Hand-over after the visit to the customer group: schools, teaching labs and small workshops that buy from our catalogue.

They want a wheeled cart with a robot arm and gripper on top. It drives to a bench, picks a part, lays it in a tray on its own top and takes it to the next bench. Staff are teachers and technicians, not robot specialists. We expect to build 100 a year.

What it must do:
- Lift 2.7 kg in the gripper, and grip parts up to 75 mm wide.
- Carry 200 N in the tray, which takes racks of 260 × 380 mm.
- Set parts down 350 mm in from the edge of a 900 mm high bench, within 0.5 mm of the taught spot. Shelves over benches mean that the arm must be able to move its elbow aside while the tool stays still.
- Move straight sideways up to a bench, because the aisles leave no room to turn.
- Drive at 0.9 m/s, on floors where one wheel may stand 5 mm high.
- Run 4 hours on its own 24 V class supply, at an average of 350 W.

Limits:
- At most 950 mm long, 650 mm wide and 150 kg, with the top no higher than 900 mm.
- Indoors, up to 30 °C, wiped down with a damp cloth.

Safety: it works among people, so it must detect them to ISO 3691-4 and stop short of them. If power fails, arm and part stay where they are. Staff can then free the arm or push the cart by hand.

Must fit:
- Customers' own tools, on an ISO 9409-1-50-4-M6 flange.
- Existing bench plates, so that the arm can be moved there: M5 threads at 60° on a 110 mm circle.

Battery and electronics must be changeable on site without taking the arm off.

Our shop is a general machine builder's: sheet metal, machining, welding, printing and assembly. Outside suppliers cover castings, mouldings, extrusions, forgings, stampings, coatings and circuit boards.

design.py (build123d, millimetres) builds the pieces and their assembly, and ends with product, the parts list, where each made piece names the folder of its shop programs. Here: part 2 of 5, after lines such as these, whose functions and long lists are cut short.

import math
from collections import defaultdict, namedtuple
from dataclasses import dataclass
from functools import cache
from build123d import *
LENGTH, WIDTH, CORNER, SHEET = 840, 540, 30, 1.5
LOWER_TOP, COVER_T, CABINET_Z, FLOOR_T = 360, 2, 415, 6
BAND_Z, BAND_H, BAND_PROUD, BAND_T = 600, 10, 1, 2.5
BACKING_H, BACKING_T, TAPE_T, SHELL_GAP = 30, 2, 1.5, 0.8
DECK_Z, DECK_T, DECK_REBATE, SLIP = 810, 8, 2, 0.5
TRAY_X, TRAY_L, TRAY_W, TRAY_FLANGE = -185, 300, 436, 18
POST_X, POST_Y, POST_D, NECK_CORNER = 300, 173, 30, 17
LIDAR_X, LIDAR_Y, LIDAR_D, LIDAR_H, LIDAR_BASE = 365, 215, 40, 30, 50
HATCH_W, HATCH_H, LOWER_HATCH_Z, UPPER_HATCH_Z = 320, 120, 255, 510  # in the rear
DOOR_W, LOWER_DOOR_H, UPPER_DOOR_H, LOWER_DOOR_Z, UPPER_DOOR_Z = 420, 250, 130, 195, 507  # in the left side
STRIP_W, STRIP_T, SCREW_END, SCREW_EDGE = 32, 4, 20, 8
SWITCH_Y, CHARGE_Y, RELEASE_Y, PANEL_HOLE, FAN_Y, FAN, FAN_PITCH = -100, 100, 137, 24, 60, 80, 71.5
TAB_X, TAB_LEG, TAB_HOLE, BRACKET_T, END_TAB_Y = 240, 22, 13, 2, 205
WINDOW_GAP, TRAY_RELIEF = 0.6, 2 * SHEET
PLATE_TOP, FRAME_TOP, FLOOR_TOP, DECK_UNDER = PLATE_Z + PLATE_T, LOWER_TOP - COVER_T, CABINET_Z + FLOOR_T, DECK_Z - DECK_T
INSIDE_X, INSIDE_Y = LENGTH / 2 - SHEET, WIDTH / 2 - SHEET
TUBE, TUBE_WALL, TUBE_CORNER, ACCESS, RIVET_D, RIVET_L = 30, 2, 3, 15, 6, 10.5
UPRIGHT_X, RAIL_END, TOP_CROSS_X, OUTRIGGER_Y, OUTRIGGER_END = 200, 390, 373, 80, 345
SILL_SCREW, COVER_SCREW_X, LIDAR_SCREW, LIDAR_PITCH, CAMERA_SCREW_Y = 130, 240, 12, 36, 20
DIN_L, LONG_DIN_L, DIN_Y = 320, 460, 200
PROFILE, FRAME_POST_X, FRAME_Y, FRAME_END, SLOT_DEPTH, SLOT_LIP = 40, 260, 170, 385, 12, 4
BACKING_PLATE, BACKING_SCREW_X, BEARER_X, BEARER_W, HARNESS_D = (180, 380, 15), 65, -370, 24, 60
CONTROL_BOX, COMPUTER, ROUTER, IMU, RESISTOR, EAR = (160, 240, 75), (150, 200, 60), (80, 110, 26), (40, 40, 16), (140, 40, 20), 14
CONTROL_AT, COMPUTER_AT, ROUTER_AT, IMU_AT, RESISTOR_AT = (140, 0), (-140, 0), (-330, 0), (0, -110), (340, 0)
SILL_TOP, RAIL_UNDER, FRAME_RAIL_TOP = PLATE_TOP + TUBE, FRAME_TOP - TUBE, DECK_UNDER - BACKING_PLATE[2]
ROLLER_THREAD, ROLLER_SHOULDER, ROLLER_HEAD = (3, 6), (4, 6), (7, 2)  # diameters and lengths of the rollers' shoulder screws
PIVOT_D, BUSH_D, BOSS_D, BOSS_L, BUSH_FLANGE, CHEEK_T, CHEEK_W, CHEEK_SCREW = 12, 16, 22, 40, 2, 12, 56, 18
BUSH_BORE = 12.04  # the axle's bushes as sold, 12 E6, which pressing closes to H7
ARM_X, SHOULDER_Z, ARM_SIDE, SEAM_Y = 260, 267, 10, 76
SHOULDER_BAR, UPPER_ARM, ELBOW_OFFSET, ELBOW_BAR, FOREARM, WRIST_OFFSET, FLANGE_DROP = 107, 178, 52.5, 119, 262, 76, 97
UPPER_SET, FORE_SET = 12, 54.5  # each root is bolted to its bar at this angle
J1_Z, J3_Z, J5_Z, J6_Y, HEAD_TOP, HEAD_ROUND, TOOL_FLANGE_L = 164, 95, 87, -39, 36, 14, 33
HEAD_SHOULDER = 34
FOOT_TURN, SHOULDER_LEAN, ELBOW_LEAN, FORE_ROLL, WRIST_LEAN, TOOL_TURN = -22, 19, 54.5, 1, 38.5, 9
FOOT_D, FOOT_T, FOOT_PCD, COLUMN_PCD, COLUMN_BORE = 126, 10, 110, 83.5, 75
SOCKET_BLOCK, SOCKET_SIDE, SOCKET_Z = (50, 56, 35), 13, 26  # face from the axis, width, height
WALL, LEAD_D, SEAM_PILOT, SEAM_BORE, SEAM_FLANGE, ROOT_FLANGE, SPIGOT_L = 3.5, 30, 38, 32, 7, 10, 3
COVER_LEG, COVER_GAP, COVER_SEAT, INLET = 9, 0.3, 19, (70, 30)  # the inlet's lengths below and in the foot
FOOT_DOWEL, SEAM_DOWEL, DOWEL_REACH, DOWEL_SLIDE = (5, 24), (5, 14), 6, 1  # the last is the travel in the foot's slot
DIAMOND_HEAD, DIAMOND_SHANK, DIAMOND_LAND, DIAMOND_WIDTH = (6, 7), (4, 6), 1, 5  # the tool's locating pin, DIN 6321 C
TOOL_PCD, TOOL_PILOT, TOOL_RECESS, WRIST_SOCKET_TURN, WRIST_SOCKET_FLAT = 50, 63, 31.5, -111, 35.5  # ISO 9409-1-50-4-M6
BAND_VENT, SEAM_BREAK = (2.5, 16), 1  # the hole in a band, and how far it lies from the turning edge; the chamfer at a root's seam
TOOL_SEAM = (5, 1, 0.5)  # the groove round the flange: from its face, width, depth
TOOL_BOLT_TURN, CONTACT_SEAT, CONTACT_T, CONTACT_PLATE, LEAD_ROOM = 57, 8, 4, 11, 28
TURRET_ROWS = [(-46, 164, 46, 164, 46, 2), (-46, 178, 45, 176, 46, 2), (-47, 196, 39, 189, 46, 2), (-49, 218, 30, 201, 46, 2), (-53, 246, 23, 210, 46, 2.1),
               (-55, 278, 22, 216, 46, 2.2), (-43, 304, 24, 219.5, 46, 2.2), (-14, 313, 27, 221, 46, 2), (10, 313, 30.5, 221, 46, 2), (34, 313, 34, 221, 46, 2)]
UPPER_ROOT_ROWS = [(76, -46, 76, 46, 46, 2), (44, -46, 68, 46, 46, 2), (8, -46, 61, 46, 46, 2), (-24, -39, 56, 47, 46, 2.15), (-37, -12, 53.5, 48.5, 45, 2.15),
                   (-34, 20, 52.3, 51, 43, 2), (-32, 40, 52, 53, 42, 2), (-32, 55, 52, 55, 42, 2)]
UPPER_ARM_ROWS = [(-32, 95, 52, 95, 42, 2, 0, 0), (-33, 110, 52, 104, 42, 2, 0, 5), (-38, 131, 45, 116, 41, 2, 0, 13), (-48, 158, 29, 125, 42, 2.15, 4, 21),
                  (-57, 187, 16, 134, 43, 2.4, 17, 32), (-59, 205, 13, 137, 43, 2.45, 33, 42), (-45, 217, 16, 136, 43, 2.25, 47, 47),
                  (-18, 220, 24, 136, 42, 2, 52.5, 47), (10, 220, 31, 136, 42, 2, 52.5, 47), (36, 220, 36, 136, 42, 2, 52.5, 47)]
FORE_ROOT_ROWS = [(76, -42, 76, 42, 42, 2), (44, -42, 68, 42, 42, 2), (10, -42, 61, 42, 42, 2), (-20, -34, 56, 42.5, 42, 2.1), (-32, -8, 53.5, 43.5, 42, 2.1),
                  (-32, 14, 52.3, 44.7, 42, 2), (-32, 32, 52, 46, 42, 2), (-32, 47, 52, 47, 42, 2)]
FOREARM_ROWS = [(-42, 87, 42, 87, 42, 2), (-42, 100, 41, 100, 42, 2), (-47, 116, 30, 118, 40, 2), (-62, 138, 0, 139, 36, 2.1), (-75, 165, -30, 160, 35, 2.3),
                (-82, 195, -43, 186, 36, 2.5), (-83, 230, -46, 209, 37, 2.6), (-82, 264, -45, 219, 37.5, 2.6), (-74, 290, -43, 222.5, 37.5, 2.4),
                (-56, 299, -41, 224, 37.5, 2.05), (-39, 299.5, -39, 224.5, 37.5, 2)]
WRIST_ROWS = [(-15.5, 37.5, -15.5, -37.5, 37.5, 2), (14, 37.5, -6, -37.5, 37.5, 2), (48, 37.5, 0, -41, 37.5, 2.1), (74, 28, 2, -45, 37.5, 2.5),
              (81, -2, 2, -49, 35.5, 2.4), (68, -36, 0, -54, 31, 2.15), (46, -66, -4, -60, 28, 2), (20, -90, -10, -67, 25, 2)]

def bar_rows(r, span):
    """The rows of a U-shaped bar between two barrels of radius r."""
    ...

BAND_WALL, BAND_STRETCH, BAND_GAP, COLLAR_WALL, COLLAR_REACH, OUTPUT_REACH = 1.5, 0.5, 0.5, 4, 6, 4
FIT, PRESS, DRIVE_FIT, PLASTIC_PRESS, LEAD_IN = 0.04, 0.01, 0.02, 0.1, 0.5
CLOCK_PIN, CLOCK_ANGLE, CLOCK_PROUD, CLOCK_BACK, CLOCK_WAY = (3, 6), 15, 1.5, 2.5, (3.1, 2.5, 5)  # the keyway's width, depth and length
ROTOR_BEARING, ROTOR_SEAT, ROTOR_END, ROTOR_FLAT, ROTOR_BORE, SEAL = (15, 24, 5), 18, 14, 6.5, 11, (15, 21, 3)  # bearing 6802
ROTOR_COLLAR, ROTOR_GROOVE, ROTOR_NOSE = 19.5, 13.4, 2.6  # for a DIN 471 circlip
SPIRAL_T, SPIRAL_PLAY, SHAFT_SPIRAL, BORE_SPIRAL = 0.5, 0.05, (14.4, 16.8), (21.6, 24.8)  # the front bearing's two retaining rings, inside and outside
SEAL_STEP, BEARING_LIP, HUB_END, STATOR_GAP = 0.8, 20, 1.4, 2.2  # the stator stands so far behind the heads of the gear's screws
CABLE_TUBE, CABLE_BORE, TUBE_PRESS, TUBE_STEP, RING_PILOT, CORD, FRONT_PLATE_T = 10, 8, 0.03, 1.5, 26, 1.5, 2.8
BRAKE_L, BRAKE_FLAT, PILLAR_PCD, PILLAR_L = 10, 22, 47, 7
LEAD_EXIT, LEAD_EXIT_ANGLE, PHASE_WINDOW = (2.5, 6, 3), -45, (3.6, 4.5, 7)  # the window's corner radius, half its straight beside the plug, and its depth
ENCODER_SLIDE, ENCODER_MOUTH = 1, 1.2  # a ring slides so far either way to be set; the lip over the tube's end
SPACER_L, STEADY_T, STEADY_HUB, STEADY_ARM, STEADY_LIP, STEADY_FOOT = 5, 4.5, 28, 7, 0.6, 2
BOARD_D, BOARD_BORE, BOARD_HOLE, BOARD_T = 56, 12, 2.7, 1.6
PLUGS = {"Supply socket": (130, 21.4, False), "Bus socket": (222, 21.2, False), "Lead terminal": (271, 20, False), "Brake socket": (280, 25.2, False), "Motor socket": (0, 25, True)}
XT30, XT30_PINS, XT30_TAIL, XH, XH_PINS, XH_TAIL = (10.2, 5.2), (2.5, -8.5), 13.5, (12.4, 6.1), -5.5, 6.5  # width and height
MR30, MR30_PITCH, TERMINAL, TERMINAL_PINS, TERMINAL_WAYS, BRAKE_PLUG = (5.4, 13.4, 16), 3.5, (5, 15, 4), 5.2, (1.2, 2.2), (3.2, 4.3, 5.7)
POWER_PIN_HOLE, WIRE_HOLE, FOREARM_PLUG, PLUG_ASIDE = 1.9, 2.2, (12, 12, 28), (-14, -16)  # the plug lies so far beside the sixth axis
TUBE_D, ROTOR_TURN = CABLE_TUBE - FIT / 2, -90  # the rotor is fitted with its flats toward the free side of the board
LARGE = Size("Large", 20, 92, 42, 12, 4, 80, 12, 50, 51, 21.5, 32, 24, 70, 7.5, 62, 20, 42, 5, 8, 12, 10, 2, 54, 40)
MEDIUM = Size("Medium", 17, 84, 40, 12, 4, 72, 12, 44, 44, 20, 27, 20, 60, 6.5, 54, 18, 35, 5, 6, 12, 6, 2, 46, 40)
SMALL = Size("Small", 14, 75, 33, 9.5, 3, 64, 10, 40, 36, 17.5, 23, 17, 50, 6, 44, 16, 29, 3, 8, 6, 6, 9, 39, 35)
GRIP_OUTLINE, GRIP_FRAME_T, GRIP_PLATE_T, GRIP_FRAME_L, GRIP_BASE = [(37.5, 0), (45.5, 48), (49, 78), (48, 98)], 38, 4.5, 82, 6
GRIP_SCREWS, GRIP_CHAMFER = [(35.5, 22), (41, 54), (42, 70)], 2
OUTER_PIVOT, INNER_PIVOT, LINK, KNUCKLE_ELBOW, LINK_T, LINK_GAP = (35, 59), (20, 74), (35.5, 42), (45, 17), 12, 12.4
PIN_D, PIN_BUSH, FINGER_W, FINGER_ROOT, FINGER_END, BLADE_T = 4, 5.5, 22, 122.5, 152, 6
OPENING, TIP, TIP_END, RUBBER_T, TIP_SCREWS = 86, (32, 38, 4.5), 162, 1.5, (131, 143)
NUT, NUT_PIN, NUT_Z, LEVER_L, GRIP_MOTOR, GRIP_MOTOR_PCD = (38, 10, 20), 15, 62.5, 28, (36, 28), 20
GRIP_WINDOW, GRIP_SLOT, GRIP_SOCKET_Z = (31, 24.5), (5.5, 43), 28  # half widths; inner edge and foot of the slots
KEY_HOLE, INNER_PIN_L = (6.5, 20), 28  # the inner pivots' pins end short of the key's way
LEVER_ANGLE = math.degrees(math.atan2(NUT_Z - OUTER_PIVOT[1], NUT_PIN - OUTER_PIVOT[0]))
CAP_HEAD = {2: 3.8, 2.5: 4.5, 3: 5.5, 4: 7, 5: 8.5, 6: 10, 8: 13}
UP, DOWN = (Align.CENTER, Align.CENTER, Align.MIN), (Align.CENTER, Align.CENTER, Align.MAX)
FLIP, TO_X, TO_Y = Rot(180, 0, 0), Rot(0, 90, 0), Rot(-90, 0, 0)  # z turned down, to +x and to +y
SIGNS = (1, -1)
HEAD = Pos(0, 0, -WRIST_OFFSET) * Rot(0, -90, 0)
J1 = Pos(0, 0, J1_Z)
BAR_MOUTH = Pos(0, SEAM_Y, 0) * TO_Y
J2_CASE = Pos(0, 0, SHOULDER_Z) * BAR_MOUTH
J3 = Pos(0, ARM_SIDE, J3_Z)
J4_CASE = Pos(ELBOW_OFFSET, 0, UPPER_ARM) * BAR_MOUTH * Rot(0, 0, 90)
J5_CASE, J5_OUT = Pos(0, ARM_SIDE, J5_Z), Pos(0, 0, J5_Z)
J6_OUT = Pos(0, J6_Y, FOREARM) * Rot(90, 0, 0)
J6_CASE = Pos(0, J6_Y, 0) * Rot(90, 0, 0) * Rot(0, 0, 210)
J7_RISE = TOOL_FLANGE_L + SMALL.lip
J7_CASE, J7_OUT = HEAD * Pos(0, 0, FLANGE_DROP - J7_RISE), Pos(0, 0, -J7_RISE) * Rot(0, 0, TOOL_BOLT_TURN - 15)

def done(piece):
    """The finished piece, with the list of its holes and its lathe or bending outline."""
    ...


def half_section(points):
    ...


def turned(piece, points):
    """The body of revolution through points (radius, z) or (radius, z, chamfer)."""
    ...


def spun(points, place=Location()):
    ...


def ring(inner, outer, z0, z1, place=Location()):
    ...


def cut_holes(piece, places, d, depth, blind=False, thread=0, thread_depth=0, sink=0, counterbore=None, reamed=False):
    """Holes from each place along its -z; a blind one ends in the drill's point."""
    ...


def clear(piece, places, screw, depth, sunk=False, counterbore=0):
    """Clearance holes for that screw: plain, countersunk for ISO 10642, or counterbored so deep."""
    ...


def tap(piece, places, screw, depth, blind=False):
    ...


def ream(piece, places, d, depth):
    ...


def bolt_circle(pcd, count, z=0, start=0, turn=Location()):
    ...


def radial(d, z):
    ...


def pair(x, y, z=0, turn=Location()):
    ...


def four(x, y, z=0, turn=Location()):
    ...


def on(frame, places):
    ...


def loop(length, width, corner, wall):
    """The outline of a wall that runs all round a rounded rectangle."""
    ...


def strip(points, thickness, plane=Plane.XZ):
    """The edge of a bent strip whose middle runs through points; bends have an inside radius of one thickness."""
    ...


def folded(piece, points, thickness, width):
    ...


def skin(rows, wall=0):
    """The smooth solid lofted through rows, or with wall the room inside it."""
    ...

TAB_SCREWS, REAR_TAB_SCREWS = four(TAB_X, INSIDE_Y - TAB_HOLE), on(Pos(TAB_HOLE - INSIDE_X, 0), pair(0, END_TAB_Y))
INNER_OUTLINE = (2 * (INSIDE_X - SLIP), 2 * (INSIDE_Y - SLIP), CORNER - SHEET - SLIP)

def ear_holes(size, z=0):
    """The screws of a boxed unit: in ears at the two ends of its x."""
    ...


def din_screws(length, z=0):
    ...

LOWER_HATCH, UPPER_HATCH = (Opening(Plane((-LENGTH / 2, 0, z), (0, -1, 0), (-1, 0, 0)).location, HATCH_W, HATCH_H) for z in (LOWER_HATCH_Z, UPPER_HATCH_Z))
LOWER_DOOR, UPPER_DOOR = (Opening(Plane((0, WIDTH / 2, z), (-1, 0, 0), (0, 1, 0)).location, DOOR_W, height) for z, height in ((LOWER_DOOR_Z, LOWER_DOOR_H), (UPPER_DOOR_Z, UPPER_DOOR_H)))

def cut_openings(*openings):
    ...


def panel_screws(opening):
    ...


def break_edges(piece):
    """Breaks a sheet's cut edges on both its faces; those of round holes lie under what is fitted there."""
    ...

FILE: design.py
@cache
def make_lower_cabinet_shell():
    with BuildPart() as shell:
        extrude(Pos(0, 0, FLOOR_TOP) * loop(LENGTH, WIDTH, CORNER, SHEET), BAND_Z - FLOOR_TOP)
        cut_openings(UPPER_HATCH, UPPER_DOOR)
        break_edges(shell)
    return done(shell)


UPPER_SHELL_Z = (BAND_Z + BAND_H + SHELL_GAP, DECK_UNDER + DECK_REBATE)
RAIL_END_SCREWS = on(Pos(-LENGTH / 2, 0, FRAME_RAIL_TOP - PROFILE / 2), pair(0, FRAME_Y, turn=Rot(0, -90, 0)))


@cache
def make_upper_cabinet_shell():
    """It hangs from the deck, just clear of the light band; two screws through its rear into the rails hold the deck down."""
    low, high = UPPER_SHELL_Z
    with BuildPart() as shell:
        extrude(Pos(0, 0, low) * loop(LENGTH, WIDTH, CORNER, SHEET), high - low)
        clear(shell, RAIL_END_SCREWS, 8, SHEET)
    return done(shell)


NECK = (2 * (POST_X + NECK_CORNER), 2 * (POST_Y + NECK_CORNER), NECK_CORNER, SHEET)
LIGHT_BAND = (LENGTH + 2 * BAND_PROUD, WIDTH + 2 * BAND_PROUD, CORNER + BAND_PROUD, BAND_T)
BAND_BACKING = (2 * (INSIDE_X - TAPE_T), 2 * (INSIDE_Y - TAPE_T), CORNER - SHEET - TAPE_T, BACKING_T)


@cache
def make_neck_wall():
    with BuildPart() as wall:
        extrude(loop(*NECK), CABINET_Z - LOWER_TOP)
    return done(wall)


@cache
def make_light_band():
    with BuildPart() as band:
        extrude(loop(*LIGHT_BAND), BAND_H)
    return done(band)


@cache
def make_band_backing():
    """A diffuser. The tape holds it off the shells, so that the upper one drops over it freely."""
    with BuildPart() as backing:
        extrude(loop(*BAND_BACKING), BACKING_H)
    return done(backing)


@cache
def make_shell_tab():
    """Its back, at x = 0, is spot welded to a shell."""
    with BuildPart() as tab:
        folded(tab, [(BRACKET_T / 2, TAB_LEG), (BRACKET_T / 2, BRACKET_T / 2), (TAB_LEG, BRACKET_T / 2)], BRACKET_T, 30)
        clear(tab, [Pos(TAB_HOLE, 0, BRACKET_T)], 3, BRACKET_T)
    return done(tab)


def edge_strip(width):
    """Spot welded behind the upper or lower edge of an opening; that edge is its x axis."""
    with BuildPart() as piece:
        with BuildSketch():
            RectangleRounded(width + 20, STRIP_W, 3)
        extrude(amount=-STRIP_T)
        tap(piece, on(Pos(0, -SCREW_EDGE), pair(width / 2 - SCREW_END, 0)), 4, STRIP_T)
    return done(piece)


@cache
def make_hatch_strip():
    return edge_strip(HATCH_W)


@cache
def make_door_strip():
    return edge_strip(DOOR_W)


def flush_panel(piece, opening, vents=()):
    with BuildSketch() as outline:
        RectangleRounded(opening.width - 2 * WINDOW_GAP, opening.height - 2 * WINDOW_GAP, 6 - WINDOW_GAP)
        for vent in vents:
            with Locations(vent), GridLocations(1, 9, 1, 7):
                SlotOverall(54, 5, mode=Mode.SUBTRACT)
    extrude(outline.sketch, -SHEET)
    break_edges(piece)
    clear(piece, panel_screws(opening), 4, SHEET)


@cache
def make_chassis_hatch():
    with BuildPart() as panel:
        flush_panel(panel, LOWER_HATCH, pair(32, 0))
        cut_holes(panel, [Pos(-y, 0) for y in (SWITCH_Y, CHARGE_Y, RELEASE_Y)], PANEL_HOLE + 0.4, SHEET)
    return done(panel)


FAN_SCREWS = pair(FAN_PITCH / 2, FAN_PITCH / 2)


@cache
def make_cabinet_hatch():
    """The fans draw air in through its slots."""
    with BuildPart() as panel:
        flush_panel(panel, UPPER_HATCH, pair(FAN_Y, 0))
        clear(panel, [fan * hole for fan in pair(FAN_Y, 0) for hole in FAN_SCREWS], 4, SHEET)
    return done(panel)


@cache
def make_battery_door():
    """Battery and wheel drivers are changed through it."""
    with BuildPart() as panel:
        flush_panel(panel, LOWER_DOOR)
    return done(panel)


@cache
def make_cabinet_door():
    """Converters, computer and control box are changed through it; the air leaves by its slots."""
    with BuildPart() as panel:
        flush_panel(panel, UPPER_DOOR, pair(40, 0) + pair(120, 0))
    return done(panel)


LIDAR_PLACES = [Pos(LIDAR_X, -LIDAR_Y), Pos(-LIDAR_X, LIDAR_Y) * Rot(0, 0, 180)]


@cache
def make_top_cover():
    with BuildPart() as cover:
        with BuildSketch():
            RectangleRounded(*INNER_OUTLINE)
            RectangleRounded(2 * UPRIGHT_X, 2 * POST_Y - 2 * TUBE, 20, mode=Mode.SUBTRACT)
            with Locations(four(POST_X, POST_Y)):
                Circle(POST_D / 2 + 1, mode=Mode.SUBTRACT)
            with Locations(LIDAR_PLACES):
                Circle(LIDAR_D / 2 + 1, mode=Mode.SUBTRACT)
        extrude(amount=COVER_T)
        clear(cover, four(COVER_SCREW_X, POST_Y, COVER_T), 4, COVER_T)
    return done(cover)


# ================================================================ cabinet
FLOOR_UNITS = [(Pos(at) * Rot(0, 0, turn), size) for at, size, turn in ((CONTROL_AT, CONTROL_BOX, 0), (COMPUTER_AT, COMPUTER, 0), (ROUTER_AT, ROUTER, 0), (IMU_AT, IMU, 0), (RESISTOR_AT, RESISTOR, 90))]


@cache
def make_cabinet_floor():
    with BuildPart() as floor:
        with BuildSketch():
            RectangleRounded(LENGTH, WIDTH, CORNER)
            Circle(HARNESS_D / 2, mode=Mode.SUBTRACT)
        extrude(amount=FLOOR_T)
        top = Pos(0, 0, FLOOR_T)
        clear(floor, on(top, four(POST_X, POST_Y) + four(FRAME_POST_X, FRAME_Y)), 8, FLOOR_T)
        tap(floor, on(top, [place * hole for place, size in FLOOR_UNITS for hole in ear_holes(size)] + on(Pos(0, DIN_Y), din_screws(LONG_DIN_L))), 4, FLOOR_T)
        tap(floor, on(top, TAB_SCREWS), 3, FLOOR_T)
    return done(floor)


@cache
def profile_section():
    """Aluminium profile 40 x 40 with slots of 8 and a core hole for M8."""
    edge, lip, root = PROFILE / 2, PROFILE / 2 - SLOT_LIP, PROFILE / 2 - SLOT_DEPTH
    half = [(edge + 1, 4.1), (lip, 4.1), (lip, 10), (lip - 2.5, 10), (root, 5)]
    with BuildSketch() as sketch:
        RectangleRounded(PROFILE, PROFILE, 3)
        with PolarLocations(0, 4):
            Polygon(*half, *[(a, -b) for a, b in half[::-1]], align=None, mode=Mode.SUBTRACT)
        Circle(3.4, mode=Mode.SUBTRACT)
        with Locations(four(15, 15)):
            Circle(2.5, mode=Mode.SUBTRACT)
    return sketch.sketch


POST_L, RAIL_SEAT = FRAME_RAIL_TOP - PROFILE - FLOOR_TOP, SLOT_DEPTH + 0.5


@cache
def make_cabinet_post():
    with BuildPart() as post:
        extrude(profile_section(), POST_L)
        tap(post, [FLIP, Pos(0, 0, POST_L)], 8, 20)
    return done(post)


@cache
def make_cabinet_rail():
    """Its top is z = 0, and its rear end meets the upper shell. The screws for the posts bear on the floor of its slot."""
    with BuildPart() as rail:
        extrude(Pos(-INSIDE_X, 0, -PROFILE / 2) * (Plane.YZ * profile_section()), INSIDE_X + FRAME_END, dir=(1, 0, 0))
        clear(rail, pair(FRAME_POST_X, 0), 8, PROFILE, counterbore=RAIL_SEAT)
        tap(rail, [Pos(-INSIDE_X, 0, -PROFILE / 2) * Rot(0, -90, 0)], 8, 20)
    return done(rail)


FOOT_SCREWS, FOOT_DOWELS = bolt_circle(FOOT_PCD, 6)[1:], pair(0, FOOT_PCD / 2)
BEARER_SCREWS = pair(0, 60) + pair(0, 140)
BEARER_SEAT, DECK_THREAD = 3.5, 5.4  # the screws reach 4.5 into the deck, and 1 of metal stays over the drill's point
TRAY_SCREWS = four(TRAY_L / 2 + 12, 150) + four(90, TRAY_W / 2 + 12)


@cache
def make_backing_plate():
    """Takes the arm's bolts and dowels, and lies on both rails. The arm's axis is its origin."""
    length, width, thickness = BACKING_PLATE
    with BuildPart() as plate:
        with BuildSketch():
            RectangleRounded(length, width, 8)
            Circle(LEAD_D / 2, mode=Mode.SUBTRACT)
        extrude(amount=-thickness)
        tap(plate, on(Rot(0, 0, FOOT_TURN), FOOT_SCREWS), 5, thickness)
        ream(plate, on(Rot(0, 0, FOOT_TURN), FOOT_DOWELS), FOOT_DOWEL[0] - DRIVE_FIT, thickness)
        clear(plate, four(BACKING_SCREW_X, FRAME_Y), 8, thickness, sunk=True)
    return done(plate)


@cache
def make_deck_bearer():
    with BuildPart() as bar:
        Box(BEARER_W, *BACKING_PLATE[1:], align=DOWN)
        clear(bar, on(Pos(0, 0, -BACKING_PLATE[2]), [place * FLIP for place in BEARER_SCREWS]), 3, BACKING_PLATE[2], counterbore=BEARER_SEAT)
    return done(bar)


@cache
def make_deck():
    """Its underside is z = 0. The upper shell sits in its rebate, and no screw shows on top."""
    with BuildPart() as deck:
        with BuildSketch():
            RectangleRounded(LENGTH, WIDTH, CORNER)
            with Locations((TRAY_X, 0)):
                RectangleRounded(TRAY_L, TRAY_W, 1, mode=Mode.SUBTRACT)
            with Locations((ARM_X, 0)):
                Circle(LEAD_D / 2, mode=Mode.SUBTRACT)
        extrude(amount=DECK_T)
        extrude(loop(LENGTH, WIDTH, CORNER, SHEET + SLIP), DECK_REBATE, mode=Mode.SUBTRACT)
        clear(deck, on(Pos(ARM_X, 0, DECK_T) * Rot(0, 0, FOOT_TURN), FOOT_SCREWS), 5, DECK_T)
        clear(deck, on(Pos(ARM_X, 0, DECK_T) * Rot(0, 0, FOOT_TURN), FOOT_DOWELS), 8, DECK_T)
        tap(deck, [place * FLIP for place in TAB_SCREWS + on(Pos(TRAY_X, 0), TRAY_SCREWS) + on(Pos(BEARER_X, 0), BEARER_SCREWS)], 3, DECK_THREAD, blind=True)
    return done(deck)


def tray_edge(inside):
    wall, low, high = (inside + SHEET) / 2, SHEET / 2 - BACKING_PLATE[2], -SHEET / 2
    return [(-wall - TRAY_FLANGE, high), (-wall, high), (-wall, low), (wall, low), (wall, high), (wall + TRAY_FLANGE, high)]


@cache
def make_tray():
    """Its flanges, at z = 0, lie under the deck, and its floor rests on the rails."""
    with BuildPart() as tray:
        extrude(strip(tray_edge(TRAY_L), SHEET), TRAY_W / 2 - TRAY_RELIEF, dir=(0, 1, 0), both=True)
        extrude(strip(tray_edge(TRAY_W), SHEET, Plane.YZ), TRAY_L / 2 - TRAY_RELIEF, dir=(1, 0, 0), both=True)
        clear(tray, TRAY_SCREWS, 3, SHEET)
    return done(tray)


# ================================================================ joint cartridges
def ring_screws(s, z):
    return bolt_circle(s.ring_pcd, 6, z, 30)


def output_screws(s, z):
    return bolt_circle(s.out_pcd, s.out_count, z, 30)


def gear_screws(s, z):
    return bolt_circle(s.gear_pcd, s.gear_count, z, 180 / s.gear_count, FLIP)


def cup_screws(s, z):
    return bolt_circle(s.boss_pcd, s.boss_count, z, 0, FLIP)


def cover_screws(s, z):
    return bolt_circle(s.cover_pcd, 4, z, 45, FLIP)


def pillars(z):
    return bolt_circle(PILLAR_PCD, 3, z, 60, FLIP)


def clock_pin(seat, z):
    """The pin that lets a cartridge into its collar one way only."""
    return Rot(0, 0, CLOCK_ANGLE) * Pos(seat / 2, 0, z) * TO_X


def case_pin(s):
    return clock_pin(s.seat, s.collar_end - CLOCK_BACK)


def output_pin(s):
    return clock_pin(s.out_seat, CLOCK_BACK - s.lap)


def pin_hole(piece, place):
    cut_holes(piece, [place], CLOCK_PIN[0] - DRIVE_FIT, CLOCK_PIN[1] - CLOCK_PROUD + 0.7, blind=True, reamed=True)


def plug_place(name, z=0):
    """A socket's seat on a board whose back lies at z: x outward, z off the board."""
    angle, r, front = PLUGS[name]
    return Rot(0, 0, angle) * (Pos(r, 0, z + BOARD_T) if front else Pos(r, 0, z) * FLIP)


@cache
def make_joint_housing(s):
    """Its bore takes circular spline and front plate; the front recess centres the output bearing."""
    seat, root, front = (s.seat - FIT) / 2, s.seat / 2 - 0.8 * CORD, s.ring_back + s.rim
    with BuildPart() as housing:
        turned(housing, [(s.gear_d / 2, s.split, 0.3), (s.case_d / 2, s.split, 0.3), (s.case_d / 2, s.cord_z - 4), (seat, s.cord_z - 3),
                         (seat, s.cord_z - 1.05), (root, s.cord_z - 1.05), (root, s.cord_z + 1.05), (seat, s.cord_z + 1.05), (seat, s.collar_end),
                         (s.collar / 2, s.collar_end), (s.collar / 2, front, 0.3), (s.ring_d / 2, front, LEAD_IN), (s.ring_d / 2, s.ring_back),
                         (s.cup_d / 2 + 1.5, s.ring_back), (s.cup_d / 2 + 1.5, s.gear_front), (s.gear_d / 2, s.gear_front)])
        tap(housing, ring_screws(s, s.ring_back) + gear_screws(s, s.gear_front), 3, 8.2, blind=True)
        tap(housing, cover_screws(s, s.split), 2.5, s.cover_back + s.tie - s.split + 0.8, blind=True)
        tap(housing, radial(s.seat, s.screw_z), s.radial, 7.5, blind=True)
        pin_hole(housing, case_pin(s))
    return done(housing)


def tube_seat(back, face):
    """The part of a flange's outline in which the cable tube is pressed against a step."""
    seat = (TUBE_D - TUBE_PRESS) / 2
    return [(CABLE_BORE / 2, face, 0.8), (CABLE_BORE / 2, face - TUBE_STEP), (seat, face - TUBE_STEP), (seat, back, 0.3)]


@cache
def make_output_flange(s):
    seat, lip, rim = (s.out_seat - FIT) / 2, s.sleeve / 2, s.out_seat / 2 - 7.5
    with BuildPart() as flange:
        turned(flange, [((RING_PILOT - FIT) / 2, s.lip - 1.8, 0.3), ((RING_PILOT - FIT) / 2, s.lip), (lip, s.lip), (lip, -s.lap),
                        (seat, -s.lap), (seat, 0, LEAD_IN), (rim, 0, LEAD_IN), (rim, s.dish), *tube_seat(s.lip - 1.8, s.dish)])
        clear(flange, output_screws(s, s.dish), s.radial, s.dish - s.lip)
        tap(flange, radial(s.out_seat, -s.lap / 2), s.radial, 7.8)
        pin_hole(flange, output_pin(s))
    return done(flange)


def spiral_groove(r, root, face, way):
    """The groove for a retaining ring that lies that way from a bearing's face, in an outline that rises along z."""
    low, high = sorted((face - way * SPIRAL_PLAY, face + way * (SPIRAL_T + SPIRAL_PLAY)))
    return [(r, low), (root, low), (root, high), (r, high)]


@cache
def make_front_plate(s):
    """Holds the lip seal, and the front 6802 bearing between a lip and a retaining ring. It is screwed down with the circular spline, and its rim centres the motor housing."""
    rim, seal, seat, back = (s.gear_d - FIT) / 2, SEAL[1] / 2, (ROTOR_BEARING[1] - PRESS) / 2, s.front_bearing - ROTOR_BEARING[2]
    with BuildPart() as plate:
        turned(plate, [(seat, back - HUB_END, 0.3), (14, back - HUB_END), (14, s.gear_back - FRONT_PLATE_T), (rim, s.gear_back - FRONT_PLATE_T), (rim, s.gear_back), (seal, s.gear_back, 0.3),
                       (seal, s.gear_back - SEAL[2]), (BEARING_LIP / 2, s.gear_back - SEAL[2]), (BEARING_LIP / 2, s.front_bearing), (seat, s.front_bearing),
                       *spiral_groove(seat, BORE_SPIRAL[1] / 2, back, -1)[::-1]])
        clear(plate, gear_screws(s, s.gear_back - FRONT_PLATE_T), 3, FRONT_PLATE_T)
    return done(plate)


def lead_exit(s):
    """Where the phases leave the back of the stator; its x points to their plug."""
    at = Vector(s.rotor_d / 2 + 3.8, 0, s.case_back + 2).rotate(Axis.Z, LEAD_EXIT_ANGLE)
    return Plane(at, Vector(PLUGS["Motor socket"][1], 0, at.Z) - at, (0, 0, 1)).location


def window_corners(s):
    """The centres of the corners of the motor housing's window."""
    return [tuple(lead_exit(s).position)[:2], *[(PLUGS["Motor socket"][1], side * PHASE_WINDOW[1]) for side in (-1, 1)]]


@cache
def make_motor_housing(s):
    """The stator is bonded against its floor, and comes off with it; its plug passes through the window, and its leads then lie there. The rear 6802 bearing slides in its seat, against the wave washer."""
    seat, floor = (ROTOR_BEARING[1] + 3 * PRESS) / 2, s.case_back + 2
    with BuildPart() as housing:
        turned(housing, [(10, s.cover_back), (s.motor_d / 2, s.cover_back, 0.3), (s.motor_d / 2, s.split), (s.gear_d / 2, s.split, 0.3), (s.gear_d / 2, floor),
                         (seat, floor, LEAD_IN), (seat, floor - ROTOR_BEARING[2]), (10, floor - ROTOR_BEARING[2])])
        with BuildSketch(Plane.XY.offset(s.cover_back)):
            Polygon(*window_corners(s), align=None)
            offset(amount=PHASE_WINDOW[0])
        extrude(amount=PHASE_WINDOW[2], mode=Mode.SUBTRACT)
        clear(housing, cover_screws(s, s.cover_back), 2.5, s.split - s.cover_back)
        tap(housing, pillars(s.cover_back), 2.5, floor - s.cover_back)
    return done(housing)


def rotor_flats(s):
    return (s.motor_poles + ENCODER_SLIDE, s.cover_back - 1.5), (s.gear_back + 1.5, s.gear_front + ROTOR_NOSE)

@cache
def make_rotor_shaft(s):
    """The rotor is bonded against its collar. The front bearing and, on one flat, the wave generator each lie between a shoulder and a ring; the brake disc floats on the other flat."""
    end, journal, middle, bore = (ROTOR_END - FIT) / 2, (ROTOR_BEARING[0] + PRESS) / 2, (ROTOR_SEAT - FIT) / 2, ROTOR_BORE / 2
    front, rear, tail, nose = s.front_bearing - ROTOR_BEARING[2], s.rear_bearing, s.motor_poles + ENCODER_SLIDE, s.gear_front + ROTOR_NOSE
    collar = [(middle, rear + 1), (ROTOR_COLLAR / 2, rear + 1), (ROTOR_COLLAR / 2, s.case_back + 5), (middle, s.case_back + 5)]
    groove = [(end, s.gear_front), (ROTOR_GROOVE / 2, s.gear_front), (ROTOR_GROOVE / 2, s.gear_front + 1.1), (end, s.gear_front + 1.1)]
    with BuildPart() as shaft:
        turned(shaft, [(bore, tail), (end, tail, 0.3), (end, s.cover_back - 0.5), (journal, s.cover_back - 0.5, 0.2), (journal, rear), (middle, rear), *collar, (middle, front),
                       (journal, front), *spiral_groove(journal, SHAFT_SPIRAL[0] / 2, s.front_bearing, 1), (journal, s.gear_back + 0.5, 0.2), (end, s.gear_back + 0.5),
                       *groove, (end, nose, 0.3), (bore, nose)])
        for start, stop in rotor_flats(s):
            with Locations((ROTOR_FLAT - FIT / 2, 0, (start + stop) / 2)):
                Box(2, ROTOR_END, stop - start, align=(Align.MIN, Align.CENTER, Align.CENTER), mode=Mode.SUBTRACT)
    return done(shaft)


@cache
def make_cable_tube(s):
    """Turns with the output, 0.5 clear inside the rotor shaft: it shields the leads, and carries the output's encoder ring behind the board."""
    back, front = s.steady_back + ENCODER_MOUTH + ENCODER_SLIDE, s.dish - TUBE_STEP
    with BuildPart() as tube:
        turned(tube, [(CABLE_BORE / 2, back, 0.3), (TUBE_D / 2, back, 0.3), (TUBE_D / 2, front, 0.3), (CABLE_BORE / 2, front, 0.3)])
    return done(tube)


def steady_feet(z):
    """The bus lead passes over the third pillar."""
    return pillars(z)[::2]


@cache
def make_tube_steady():
    """It stands on two spacers behind the board, with its back at z = 0. Its 6802 bearing centres the output's encoder ring, and with it the end of the cable tube."""
    seat = (ROTOR_BEARING[1] - DRIVE_FIT) / 2
    with BuildPart() as steady:
        with BuildSketch() as outline:
            Circle(STEADY_HUB / 2)
            with Locations([foot * FLIP * Pos(-6, 0) for foot in steady_feet(0)]):
                SlotCenterToCenter(12, STEADY_ARM)
            fillet(outline.vertices().sort_by_distance((0, 0, 0))[:4], 3.2)
        extrude(amount=STEADY_T)
        revolve(half_section([(0, 0), (BEARING_LIP / 2, 0), (BEARING_LIP / 2, STEADY_LIP), (seat, STEADY_LIP), (seat, STEADY_T - 0.3), (seat + 0.3, STEADY_T), (0, STEADY_T)]), Axis.Z, mode=Mode.SUBTRACT)
        clear(steady, steady_feet(0), 2.5, STEADY_T, counterbore=STEADY_T - STEADY_FOOT)
    return done(steady)


@cache
def make_seal_band(s, length):
    """Stretched over the fixed collar and the housing's rim, it covers the radial screws; the turning collar runs clear inside it."""
    with BuildPart() as band:
        with BuildSketch():
            Circle(s.d / 2)
            Circle(s.collar / 2 - BAND_STRETCH, mode=Mode.SUBTRACT)
        extrude(amount=0.5 - length)
        if s is not SMALL:
            cut_holes(band, [Pos(s.d / 2, 0, -BAND_VENT[1]) * TO_X], BAND_VENT[0], BAND_WALL + 2 * BAND_STRETCH)
    return done(band)


POWER_HOLES = [(Pos(side * XT30_PINS[0], XT30_PINS[1]), "Supply socket", POWER_PIN_HOLE) for side in SIGNS] + [(Pos(0, side * TERMINAL_PINS), "Lead terminal", WIRE_HOLE) for side in SIGNS] \
    + [(Pos(0, k * MR30_PITCH), "Motor socket", POWER_PIN_HOLE) for k in (-1, 0, 1)]


@cache
def make_joint_board():
    with BuildPart() as board:
        with BuildSketch():
            Circle(BOARD_D / 2)
            Circle(BOARD_BORE / 2, mode=Mode.SUBTRACT)
            for place, d in [(pillar, BOARD_HOLE) for pillar in pillars(0)] + [(plug_place(name) * pin, d) for pin, name, d in POWER_HOLES]:
                with Locations((place.position.X, -place.position.Y)):
                    Circle(d / 2, mode=Mode.SUBTRACT)
        extrude(amount=BOARD_T)
    return done(board)


# ================================================================ links
def pin_way(mouth, seat, way):
    """The keyway for the clocking pin, from the mouth of a collar along its z, that way."""
    width, depth, length = CLOCK_WAY
    with BuildSketch(Plane(mouth * Rot(0, 0, CLOCK_ANGLE))) as slot:
        with Locations((seat / 2, 0)):
            SlotOverall(2 * depth, width)
    extrude(slot.sketch, way * length, mode=Mode.SUBTRACT)


def case_collar(piece, s, frame, shoulder=None, outside=None, skip=0):
    """The collar that holds a cartridge's housing."""
    deep, outside = (shoulder or -s.band) - COLLAR_REACH, outside or s.collar
    add(ring(s.seat - 2, s.collar, deep, s.collar_end, frame))
    add(spun([(0, deep - 1), (s.seat / 2, deep - 1), (s.seat / 2, s.collar_end - LEAD_IN), (s.seat / 2 + 2 * LEAD_IN, s.collar_end + LEAD_IN), (0, s.collar_end + LEAD_IN)], frame), mode=Mode.SUBTRACT)
    pin_way(frame * Pos(0, 0, s.collar_end), s.seat, -1)
    clear(piece, on(frame, radial(outside, s.screw_z))[skip:], s.radial, (outside - s.seat) / 2 + 0.3, sunk=True)


def output_collar(piece, s, frame):
    """The collar that sits on a cartridge's output flange, and turns inside the seal band."""
    seat = s.out_seat / 2
    add(ring(s.out_seat - 2, s.sleeve, -s.lap, OUTPUT_REACH, frame))
    add(spun([(0, OUTPUT_REACH + 1), (seat, OUTPUT_REACH + 1), (seat, LEAD_IN - s.lap), (seat + 2 * LEAD_IN, -LEAD_IN - s.lap), (0, -LEAD_IN - s.lap)], frame), mode=Mode.SUBTRACT)
    pin_way(frame * Pos(0, 0, -s.lap), s.out_seat, 1)
    clear(piece, on(frame, radial(s.sleeve, -s.lap / 2)), s.radial, COLLAR_WALL + 0.3, sunk=True)


def hollow(rows):
    add(skin(rows))
    add(skin(rows, WALL), mode=Mode.SUBTRACT)


def seam_screws(s, z, start=0):
    return bolt_circle(s.seam_pcd, 6, z, start)


def seam_dowel(s, z, start=0):
    return bolt_circle(s.seam_pcd, 1, z, start + 90)


def cover_legs(s, z):
    return bolt_circle(s.seam_pcd, 3, z, 30)


COLUMN_SCREWS = bolt_circle(COLUMN_PCD, 6, 0, 30, FLIP)
BLOCK_SCREWS = on(Pos(SOCKET_BLOCK[0] - 4.5, 0), pair(0, SOCKET_BLOCK[1] / 2 - 4.5, turn=FLIP))
SOCKETS = [Pos(SOCKET_BLOCK[0], side * SOCKET_SIDE, SOCKET_Z) * TO_X for side in (-1, 1)]


@cache
def make_foot_flange():
    """One dowel places it in a reamed hole; the other only sets its angle, in a slot that points at the first."""
    with BuildPart() as flange:
        turned(flange, [(PANEL_HOLE / 2 + 0.2, 0, LEAD_IN), (FOOT_D / 2, 0, LEAD_IN), (FOOT_D / 2, FOOT_T, 1), ((COLUMN_BORE - FIT) / 2, FOOT_T),
                        ((COLUMN_BORE - FIT) / 2, FOOT_T + 2, LEAD_IN), (PANEL_HOLE / 2 + 0.2, FOOT_T + 2, LEAD_IN)])
        clear(flange, on(Pos(0, 0, FOOT_T), FOOT_SCREWS), 5, FOOT_T, counterbore=5.2)
        cut_holes(flange, [FOOT_DOWELS[0] * FLIP], FOOT_DOWEL[0] + FIT / 2, DOWEL_REACH + 1, blind=True, reamed=True)
        with BuildSketch(), Locations(FOOT_DOWELS[1]):
            SlotCenterToCenter(DOWEL_SLIDE, FOOT_DOWEL[0] + FIT, rotation=90)
        extrude(amount=DOWEL_REACH + 1, mode=Mode.SUBTRACT)
        clear(flange, COLUMN_SCREWS, 4, FOOT_T, sunk=True)
        clear(flange, BLOCK_SCREWS, 3, FOOT_T, sunk=True)
    return done(flange)


@cache
def make_foot_column():
    s = LARGE
    with BuildPart() as column:
        turned(column, [(COLUMN_BORE / 2, FOOT_T, LEAD_IN), (s.d / 2, FOOT_T), (s.d / 2, J1_Z - s.band), (s.collar / 2, J1_Z - s.band), (s.collar / 2, J1_Z + s.collar_end),
                        (s.seat / 2, J1_Z + s.collar_end, LEAD_IN), (s.seat / 2, 45), (COLUMN_BORE / 2, 45)])
        pin_way(J1 * Pos(0, 0, s.collar_end), s.seat, -1)
        tap(column, on(Pos(0, 0, FOOT_T), COLUMN_SCREWS), 4, 11.5, blind=True)
        clear(column, on(J1, radial(s.collar, s.screw_z)), s.radial, COLLAR_WALL + 0.3, sunk=True)
        cut_holes(column, [Rot(0, 0, side * 17) * Pos(s.d / 2, 0, SOCKET_Z) * TO_X for side in SIGNS], 10, 9)
    return done(column)


@cache
def make_socket_block():
    face, width, height = SOCKET_BLOCK
    with BuildPart() as block:
        with BuildSketch(Plane.XY.offset(FOOT_T)) as outline:
            with Locations((face, 0)):
                Rectangle(face / 2, width, align=(Align.MAX, Align.CENTER))
            Circle(LARGE.d / 2 + 0.1, mode=Mode.SUBTRACT)
            fillet(outline.vertices().group_by(Axis.X)[-1], 2)
        extrude(amount=height)
        tap(block, on(Pos(0, 0, FOOT_T), BLOCK_SCREWS), 3, 7.2, blind=True)
        tap(block, SOCKETS[:1], 16, 10)
        tap(block, SOCKETS[1:], 12, 10)
    return done(block)


@cache
def make_turret():
    with BuildPart() as link:
        hollow(TURRET_ROWS)
        output_collar(link, LARGE, J1)
        case_collar(link, LARGE, J2_CASE)
    return done(link)


def bar_seam(span):
    return Pos(0, 0, span) * BAR_MOUTH


def bar(s, span):
    """A closed section from collar to flange; the root's screws are driven through a hand hole over the flange."""
    seam = bar_seam(span)
    with BuildPart() as link:
        hollow(bar_rows(s.d / 2, span))
        add(ring(SEAM_PILOT, s.d - 3, 0, SEAM_FLANGE, seam))
        add(ring(0, s.hand_hole, 2 * SEAM_FLANGE, s.d, seam), mode=Mode.SUBTRACT)
        output_collar(link, s, BAR_MOUTH)
        clear(link, on(seam, seam_screws(s, SEAM_FLANGE)), 5, SEAM_FLANGE)
        tap(link, [seam * place * FLIP for place in cover_legs(s, 0)], 3, SEAM_FLANGE)
        ream(link, [seam * place * FLIP for place in seam_dowel(s, 0)], SEAM_DOWEL[0] + FIT / 2, SEAM_FLANGE)
    return done(link)


def bar_cover(s, span):
    """It shuts the hand hole flush, and stands on the flange with three legs."""
    rows, seam = bar_rows(s.d / 2, span), bar_seam(span)
    with BuildPart() as cover:
        add(ring(0, s.hand_hole - 2 * COVER_GAP, SEAM_FLANGE, s.d, seam))
        add(skin(rows), mode=Mode.INTERSECT)
        add(skin(rows, WALL) - [ring(0, COVER_LEG, 0, s.d, place) for place in on(seam, cover_legs(s, SEAM_FLANGE))], mode=Mode.SUBTRACT)
        clear(cover, on(seam, cover_legs(s, SEAM_FLANGE + 2 * COVER_SEAT)), 3, 2 * COVER_SEAT, counterbore=COVER_SEAT)
    return done(cover)


@cache
def make_shoulder_bar():
    return bar(LARGE, SHOULDER_BAR)


@cache
def make_shoulder_cover():
    return bar_cover(LARGE, SHOULDER_BAR)


@cache
def make_elbow_bar():
    return bar(MEDIUM, ELBOW_BAR)


@cache
def make_elbow_cover():
    return bar_cover(MEDIUM, ELBOW_BAR)


def root(rows, s, set_angle, joint):
    """The elbow piece between a bar and the next roll joint; its spigot centres it in the bar, and a dowel sets its angle."""
    pilot = (SEAM_PILOT - FIT) / 2
    with BuildPart() as link:
        hollow(rows)
        add(spun([(SEAM_BORE / 2, -ROOT_FLANGE), (s.d / 2 - 1.5, -ROOT_FLANGE), (s.d / 2 - 1.5, 0), (pilot, 0), (pilot, SPIGOT_L, LEAD_IN), (SEAM_BORE / 2, SPIGOT_L)], BAR_MOUTH))
        add(spun([(s.d / 2 - 2 * SEAM_BREAK, SEAM_BREAK), (s.d / 2 + SEAM_BREAK, SEAM_BREAK), (s.d / 2 + SEAM_BREAK, -2 * SEAM_BREAK)], BAR_MOUTH), mode=Mode.SUBTRACT)
        case_collar(link, MEDIUM, joint)
        tap(link, on(BAR_MOUTH, seam_screws(s, 0, set_angle)), 5, ROOT_FLANGE)
        ream(link, on(BAR_MOUTH, seam_dowel(s, 0, set_angle)), SEAM_DOWEL[0] - DRIVE_FIT, ROOT_FLANGE)
    return done(link)


@cache
def make_upper_arm_root():
    return root(UPPER_ROOT_ROWS, LARGE, UPPER_SET, J3)


@cache
def make_forearm_root():
    return root(FORE_ROOT_ROWS, MEDIUM, FORE_SET, J5_CASE)


@cache
def make_upper_arm():
    with BuildPart() as link:
        hollow(UPPER_ARM_ROWS)
        output_collar(link, MEDIUM, J3)
        case_collar(link, MEDIUM, J4_CASE)
    return done(link)


@cache
def make_forearm():
    with BuildPart() as link:
        hollow(FOREARM_ROWS)
        output_collar(link, MEDIUM, J5_OUT)
        output_collar(link, SMALL, J6_OUT)
    return done(link)


def head(wall=0):
    """The barrel of the last joint, or the room in it."""
    with BuildPart() as barrel:
        with Locations((0, 0, HEAD_SHOULDER)):
            Cylinder(SMALL.d / 2 - wall, HEAD_SHOULDER + HEAD_TOP - wall, align=DOWN)
        fillet(barrel.edges().sort_by(Axis.Z)[0], HEAD_ROUND - wall)
    return barrel.part.solid().moved(HEAD)


def head_web():
    """Fills the crevice between the wrist's two barrels."""
    with BuildPart() as web:
        with BuildSketch(Plane((0, 3, -WRIST_OFFSET / 2))):
            Ellipse(26, 15)
        extrude(amount=14, both=True)
    return web.part.solid()


HEAD_COLLAR, HEAD_BAND = HEAD_SHOULDER + J7_RISE - FLANGE_DROP, FLANGE_DROP - TOOL_FLANGE_L - HEAD_SHOULDER


@cache
def make_wrist():
    """Holds two cartridges. The head stands too close for a band round the first collar, and for one of its screws."""
    with BuildPart() as link:
        add([skin(WRIST_ROWS), head(), head_web()])
        add([skin(WRIST_ROWS, WALL), head(WALL)], mode=Mode.SUBTRACT)
        case_collar(link, SMALL, J6_CASE, outside=SMALL.d, skip=1)
        case_collar(link, SMALL, J7_CASE, shoulder=HEAD_COLLAR)
    return done(link)


TOOL_SCREWS, TOOL_PIN = bolt_circle(TOOL_PCD, 4, 0, TOOL_BOLT_TURN), bolt_circle(TOOL_PCD, 1, 0, TOOL_BOLT_TURN + 45)[0]
WRIST_SOCKET = Rot(0, 0, WRIST_SOCKET_TURN) * Pos(WRIST_SOCKET_FLAT, 0, -TOOL_FLANGE_L / 2 - 1) * TO_X
SOCKET_SCREWS = four(8.5, 8.5)


@cache
def make_tool_flange():
    """Its face, at z = 0, is ISO 9409-1-50-4-M6. The tool's contacts sit on the step of its recess, over the room for their lead."""
    s, back, pilot = SMALL, -TOOL_FLANGE_L, (RING_PILOT - FIT) / 2
    web, (at, width, depth) = s.dish - J7_RISE, TOOL_SEAM
    seam = [(s.d / 2, -at - width), (s.d / 2 - depth, -at - width), (s.d / 2 - depth, -at), (s.d / 2, -at)]
    with BuildPart() as flange:
        turned(flange, [(pilot, back - 1.8, 0.3), (pilot, back), (s.d / 2, back, LEAD_IN), *seam, (s.d / 2, -2, LEAD_IN), ((TOOL_PILOT - FIT / 2) / 2, -2),
                        ((TOOL_PILOT - FIT / 2) / 2, 0, 0.3), (TOOL_RECESS / 2, 0, LEAD_IN), (TOOL_RECESS / 2, -CONTACT_SEAT), (LEAD_ROOM / 2, -CONTACT_SEAT),
                        (LEAD_ROOM / 2, web), *tube_seat(back - 1.8, web)])
        with Locations(WRIST_SOCKET):
            Box(2 * TOOL_FLANGE_L, s.d, 5, align=UP, mode=Mode.SUBTRACT)
        clear(flange, on(J7_OUT, output_screws(s, J7_RISE)), 3, TOOL_FLANGE_L, counterbore=-web)
        tap(flange, TOOL_SCREWS, 6, 8, blind=True)
        cut_holes(flange, [TOOL_PIN], DIAMOND_HEAD[0], DIAMOND_HEAD[1] + 0.7, blind=True, reamed=True)
        cut_holes(flange, [WRIST_SOCKET], 12, 24)
        tap(flange, on(WRIST_SOCKET, SOCKET_SCREWS), 2, 4.8, blind=True)
    return done(flange)


# ================================================================ gripper: x across, y along the tool, z through it
def grip_outline(length):
    with BuildSketch() as sketch:
        Polygon(*GRIP_OUTLINE, *[(-a, b) for a, b in GRIP_OUTLINE[::-1]], align=None)
        levels = sketch.vertices().group_by(Axis.Y)
        fillet(levels[1] + levels[2], 100)
        fillet(sketch.vertices().group_by(Axis.Y)[-1], 8)
        Rectangle(200, length, align=(Align.CENTER, Align.MIN), mode=Mode.INTERSECT)
    return sketch.sketch


def mirrored(points, z):
    return [Pos(side * a, b, z) for side in SIGNS for a, b in points]


GRIP_FOOT = Rot(90, 0, 0)
GRIP_TO_TOOL = Plane.YZ.location.inverse()
GRIP_BOLTS = on(GRIP_TO_TOOL, TOOL_SCREWS[::2])
GRIP_MOTOR_SCREWS = bolt_circle(GRIP_MOTOR_PCD, 3, 0, 90)
GRIP_SOCKET = Pos(GRIP_WINDOW[0] + 6, GRIP_SOCKET_Z) * TO_X
GRIP_SPIGOT, GRIP_SPOT, NUT_STOP = 3, 20, NUT_Z + NUT[1] / 2


@cache
def grip_window():
    wide, narrow = GRIP_WINDOW
    half = [(wide, GRIP_BASE), (wide, GRIP_SLOT[1] + 3), (narrow, GRIP_SLOT[1] + 11), (narrow, NUT_STOP)]
    with BuildSketch() as sketch:
        Polygon(*half, *[(-a, b) for a, b in half[::-1]], align=None)
        fillet(sketch.vertices().sort_by(Axis.Y)[2:], 4.2)
        with Locations(on(Pos(0, GRIP_BASE + 4.2), pair(wide - 1, 0))):
            Circle(4.2)
    return sketch.sketch


@cache
def make_gripper_frame():
    """Spigot, diamond pin and two screws fit an ISO 9409-1-50 flange. The screws lie beside the linkage, and a key reaches them through the frame's end."""
    half = GRIP_FRAME_T / 2
    with BuildPart() as frame:
        extrude(grip_outline(GRIP_FRAME_L), half, both=True)
        extrude(grip_window(), half, both=True, mode=Mode.SUBTRACT)
        for side in SIGNS:
            with BuildSketch(Plane.YZ.offset(side * GRIP_SLOT[0])):
                with Locations((GRIP_SLOT[1] + 25, 0)):
                    RectangleRounded(50, LINK_GAP, 3.2)
            extrude(amount=side * 50, mode=Mode.SUBTRACT)
        with Locations(GRIP_FOOT):
            Cylinder((TOOL_RECESS - FIT) / 2, GRIP_SPIGOT, align=UP)
        clear(frame, [place * FLIP for place in GRIP_BOLTS], 6, GRIP_BASE)
        cut_holes(frame, on(Pos(0, GRIP_FRAME_L), GRIP_BOLTS), *KEY_HOLE)
        ream(frame, [GRIP_TO_TOOL * TOOL_PIN * FLIP], DIAMOND_SHANK[0] - DRIVE_FIT, GRIP_BASE)
        clear(frame, on(GRIP_FOOT * Pos(0, 0, GRIP_SPIGOT), GRIP_MOTOR_SCREWS), 3, GRIP_BASE + GRIP_SPIGOT, sunk=True)
        cut_holes(frame, [GRIP_FOOT * Pos(0, 0, GRIP_SPIGOT)], 6, GRIP_BASE + GRIP_SPIGOT, counterbore=(CONTACT_PLATE, GRIP_SPIGOT))
        ream(frame, mirrored([OUTER_PIVOT, INNER_PIVOT], half), PIN_D - DRIVE_FIT, GRIP_FRAME_T)
        tap(frame, mirrored(GRIP_SCREWS, half) + [place * FLIP for place in mirrored(GRIP_SCREWS, -half)], 3, 7, blind=True)
        with Locations(GRIP_SOCKET):
            Cylinder(GRIP_SPOT / 2, 10, align=UP, mode=Mode.SUBTRACT)
        tap(frame, [GRIP_SOCKET], 12, 6)
    return done(frame)


@cache
def make_gripper_plate():
    with BuildPart() as plate:
        extrude(grip_outline(GRIP_OUTLINE[-1][1]), GRIP_PLATE_T)
        chamfer(plate.edges().group_by(Axis.Z)[-1], GRIP_CHAMFER)
        clear(plate, mirrored(GRIP_SCREWS, GRIP_PLATE_T), 3, GRIP_PLATE_T, sunk=True)
    return done(plate)


def limb(a, b, width):
    with BuildSketch() as sketch:
        SlotCenterPoint((Vector(a) + Vector(b)) / 2, b, width)
    return sketch.sketch


@cache
def make_knuckle():
    """Its pivot is the origin. The nut's pin works in the fork of its inner lever."""
    legs = [(Vector(end) - Vector(KNUCKLE_ELBOW)).normalized() for end in ((0, 0), LINK)]
    corner = Vector(KNUCKLE_ELBOW) - (legs[0] + legs[1]) * 5 / legs[0].cross(legs[1]).length
    with BuildPart() as knuckle:
        with BuildSketch() as outline:
            with BuildLine():
                FilletPolyline(Vector(LEVER_L, 0).rotate(Axis.Z, LEVER_ANGLE), (0, 0), KNUCKLE_ELBOW, LINK, radius=8.5)
            trace(line_width=10)
            Polygon(corner + legs[0] * 15, corner, corner + legs[1] * 15, align=None)
            fillet(outline.vertices().sort_by(Axis.X)[-1], 1)
            with Locations(LINK):
                Circle(5)
            with Locations(Rot(0, 0, LEVER_ANGLE) * Pos(LEVER_L, 0)):
                SlotCenterToCenter(2 * (LEVER_L - OUTER_PIVOT[0] + NUT_PIN + 0.5), PIN_D + 0.06, mode=Mode.SUBTRACT)
        extrude(amount=LINK_T / 2, both=True)
        ream(knuckle, [Pos(0, 0, LINK_T / 2), Pos(*LINK, LINK_T / 2)], PIN_BUSH, LINK_T)
    return done(knuckle)


@cache
def make_inner_link():
    with BuildPart() as link:
        extrude(limb((0, 0), LINK, 10), LINK_T / 2, both=True)
        ream(link, [Pos(0, 0, LINK_T / 2), Pos(*LINK, LINK_T / 2)], PIN_BUSH, LINK_T)
    return done(link)


FINGER_PINS = [Vector(pivot) + Vector(LINK) for pivot in (OUTER_PIVOT, INNER_PIVOT)]
BLADE_X = OPENING / 2 + RUBBER_T + TIP[2]
BLADE_SCREWS = [Pos(BLADE_X + BLADE_T, along) * TO_X for along in TIP_SCREWS]


@cache
def make_finger():
    """A blade on a fork that takes knuckle and inner link."""
    outer, inner = FINGER_PINS
    with BuildPart() as finger:
        with BuildSketch() as outline:
            Polygon((BLADE_X, inner.Y - 2), (outer.X, outer.Y - 8.5), (outer.X + 8.5, outer.Y), (BLADE_X + BLADE_T, FINGER_ROOT + 2),
                    (BLADE_X + BLADE_T, FINGER_END), (BLADE_X, FINGER_END), align=None)
            fillet(outline.vertices().sort_by(Axis.Y)[:4], 5)
        extrude(amount=FINGER_W / 2, both=True)
        with Locations((BLADE_X, FINGER_ROOT)):
            Box(80, 80, LINK_GAP, align=(Align.CENTER, Align.MAX, Align.CENTER), mode=Mode.SUBTRACT)
        ream(finger, [Pos(p.X, p.Y, FINGER_W / 2) for p in FINGER_PINS], PIN_D - DRIVE_FIT, FINGER_W)
        clear(finger, BLADE_SCREWS, 3, BLADE_T, sunk=True)
    return done(finger)


TIP_MIDDLE = TIP_END - TIP[1] / 2


@cache
def make_finger_tip():
    with BuildPart() as tip:
        with BuildSketch():
            RectangleRounded(*TIP[:2], 3)
        extrude(amount=TIP[2])
        tap(tip, [Pos(0, along - TIP_MIDDLE, TIP[2]) for along in TIP_SCREWS], 3, TIP[2])
    return done(tip)


@cache
def make_finger_pad():
    with BuildPart() as pad:
        with BuildSketch():
            RectangleRounded(*TIP[:2], 3)
        extrude(amount=RUBBER_T)
    return done(pad)


@cache
def make_gripper_nut():
    """Its thread is along z; a fork at each end takes a knuckle's lever."""
    length, height, width = NUT
    with BuildPart() as nut:
        with BuildSketch():
            Rectangle(length, width)
            with Locations(pair(4.8 + length / 2, 0)):
                RectangleRounded(length, LINK_GAP, 2.1, mode=Mode.SUBTRACT)
        extrude(amount=height / 2, both=True)
        tap(nut, [Pos(0, 0, height / 2)], 6, height)
        ream(nut, on(Pos(0, width / 2), pair(NUT_PIN, 0, turn=TO_Y)), PIN_D - DRIVE_FIT, width)
    return done(nut)


# ================================================================ bought parts
def lathe_part(*points):
    with BuildPart() as part:
        revolve(half_section(points), Axis.Z)
    return part.part


def plain_ring(inner, outer, z0, z1):
    return lathe_part((inner / 2, z0), (outer / 2, z0), (outer / 2, z1), (inner / 2, z1))


def screw(d, length, head, key):
    """A shank toward -z under a head through points (radius, z), with a hexagon socket."""
    with BuildPart() as part:
        revolve(half_section([(0, -length), (d / 2, -length), *head, (0, head[-1][1])]), Axis.Z)
        with BuildSketch(Plane.XY.offset(head[-1][1])):
            RegularPolygon(key / 2, 6, major_radius=False)
        extrude(amount=-0.4 * d, mode=Mode.SUBTRACT)
    return part.part


@cache
def make_cap_screw(d, length):
    return screw(d, length, [(d / 2, 0), (CAP_HEAD[d] / 2, 0), (CAP_HEAD[d] / 2, d, 0.1 * d)], 0.8 * d)


@cache
def make_sunk_screw(d, length):
    return screw(d, length, [(d / 2, -0.62 * d), (1.12 * d, 0)], 0.62 * d)


@cache
def make_button_screw(d, length):
    return screw(d, length, [(d / 2, 0), (0.95 * d, 0), (0.8 * d, 0.32 * d), (0.42 * d, 0.55 * d)], 0.62 * d)


@cache
def make_shoulder_screw():
    (d, length), (shoulder, grip), (head, height) = ROLLER_THREAD, ROLLER_SHOULDER, ROLLER_HEAD
    r = (shoulder - FIT / 2) / 2
    return screw(d, grip + length, [(d / 2, -grip), (r, -grip, 0.2), (r, 0), (head / 2, 0), (head / 2, height, 0.4)], 2.5)


@cache
def make_hexagon_screw(d, length):
    with BuildPart() as part:
        with BuildSketch():
            RegularPolygon(CAP_HEAD[d] / 2, 6, major_radius=False)
        extrude(amount=2 * d / 3)
        Cylinder(d / 2, length, align=DOWN)
    return part.part


@cache
def make_rivet_nut():
    # As sold: the bulge that it forms behind the wall is left out
    return lathe_part((2, -RIVET_L), (RIVET_D / 2, -RIVET_L), (RIVET_D / 2, -0.5), (RIVET_D / 2 + 0.5, 0), (2.3, 0), (2.3, 6 - RIVET_L), (2, 6 - RIVET_L))


@cache
def make_set_screw(d, length):
    return screw(d, length, [(d / 2, 0)], d / 2)


@cache
def make_nut(d, flats, height):
    with BuildPart() as nut:
        with BuildSketch():
            RegularPolygon(flats / 2, 6, major_radius=False)
            Circle(d / 2, mode=Mode.SUBTRACT)
        extrude(amount=height)
    return nut.part


@cache
def make_dowel(d, length):
    return lathe_part((0, 0), (d / 2, 0, 0.1 * d), (d / 2, length, 0.1 * d), (0, length))


@cache
def make_diamond_pin():
    """Its shank is pressed in up to the shoulder, at z = 0. Its head bears only on two lands, toward y, and so sets an angle without fighting a spigot."""
    (d, height), (shank, length) = DIAMOND_HEAD, DIAMOND_SHANK
    head = (d - PRESS) / 2
    land = math.sqrt(head ** 2 - (DIAMOND_LAND / 2) ** 2)
    with BuildPart() as pin:
        turned(pin, [(0, -length), (shank / 2, -length, LEAD_IN), (shank / 2, 0), (head, 0), (head, height, LEAD_IN), (0, height)])
        with BuildSketch():
            Polygon((DIAMOND_LAND / 2, land), (DIAMOND_WIDTH / 2, 0), (DIAMOND_LAND / 2, -land), (d, -d), (d, d), align=None)
            mirror(about=Plane.YZ)
        extrude(amount=height, dir=(0, 0, 1), mode=Mode.SUBTRACT)
    return pin.part


@cache
def make_ring(inner, outer, width):
    """A washer, seal, bush or bearing ring, standing on z = 0."""
    return plain_ring(inner, outer, 0, width)


@cache
def make_rotor_bearing(outer):
    # One ring of the deep groove bearing; its balls are drawn as a rib on the outer ring
    bore, d, width = ROTOR_BEARING
    back, land, track, near = (d / 2, 9.15, 8.65, 2.05) if outer else (bore / 2, 8.95, 8.6, 2)
    with BuildPart() as race:
        turned(race, [(back, 0), (land, 0), (land, near), (track, near), (track, width - near), (land, width - near), (land, width), (back, width)])
    return race.part


@cache
def make_circlip(inner, outer, thickness=1):
    with BuildPart() as clip:
        with BuildSketch():
            Circle(outer / 2)
            Circle(inner / 2, mode=Mode.SUBTRACT)
            Rectangle(outer, 1.5, align=(Align.MIN, Align.CENTER), mode=Mode.SUBTRACT)
        extrude(amount=thickness)
    return clip.part


@cache
def make_o_ring(s):
    with BuildPart() as cord:
        Torus(s.seat / 2 - 0.3 * CORD, CORD / 2)
    return cord.part


@cache
def make_flanged_bush():
    bore, outside = BUSH_BORE / 2, BUSH_D / 2 + DRIVE_FIT
    return lathe_part((bore, -15), (outside, -15, 0.4), (outside, 0), (BOSS_D / 2, 0), (BOSS_D / 2, BUSH_FLANGE), (bore, BUSH_FLANGE))
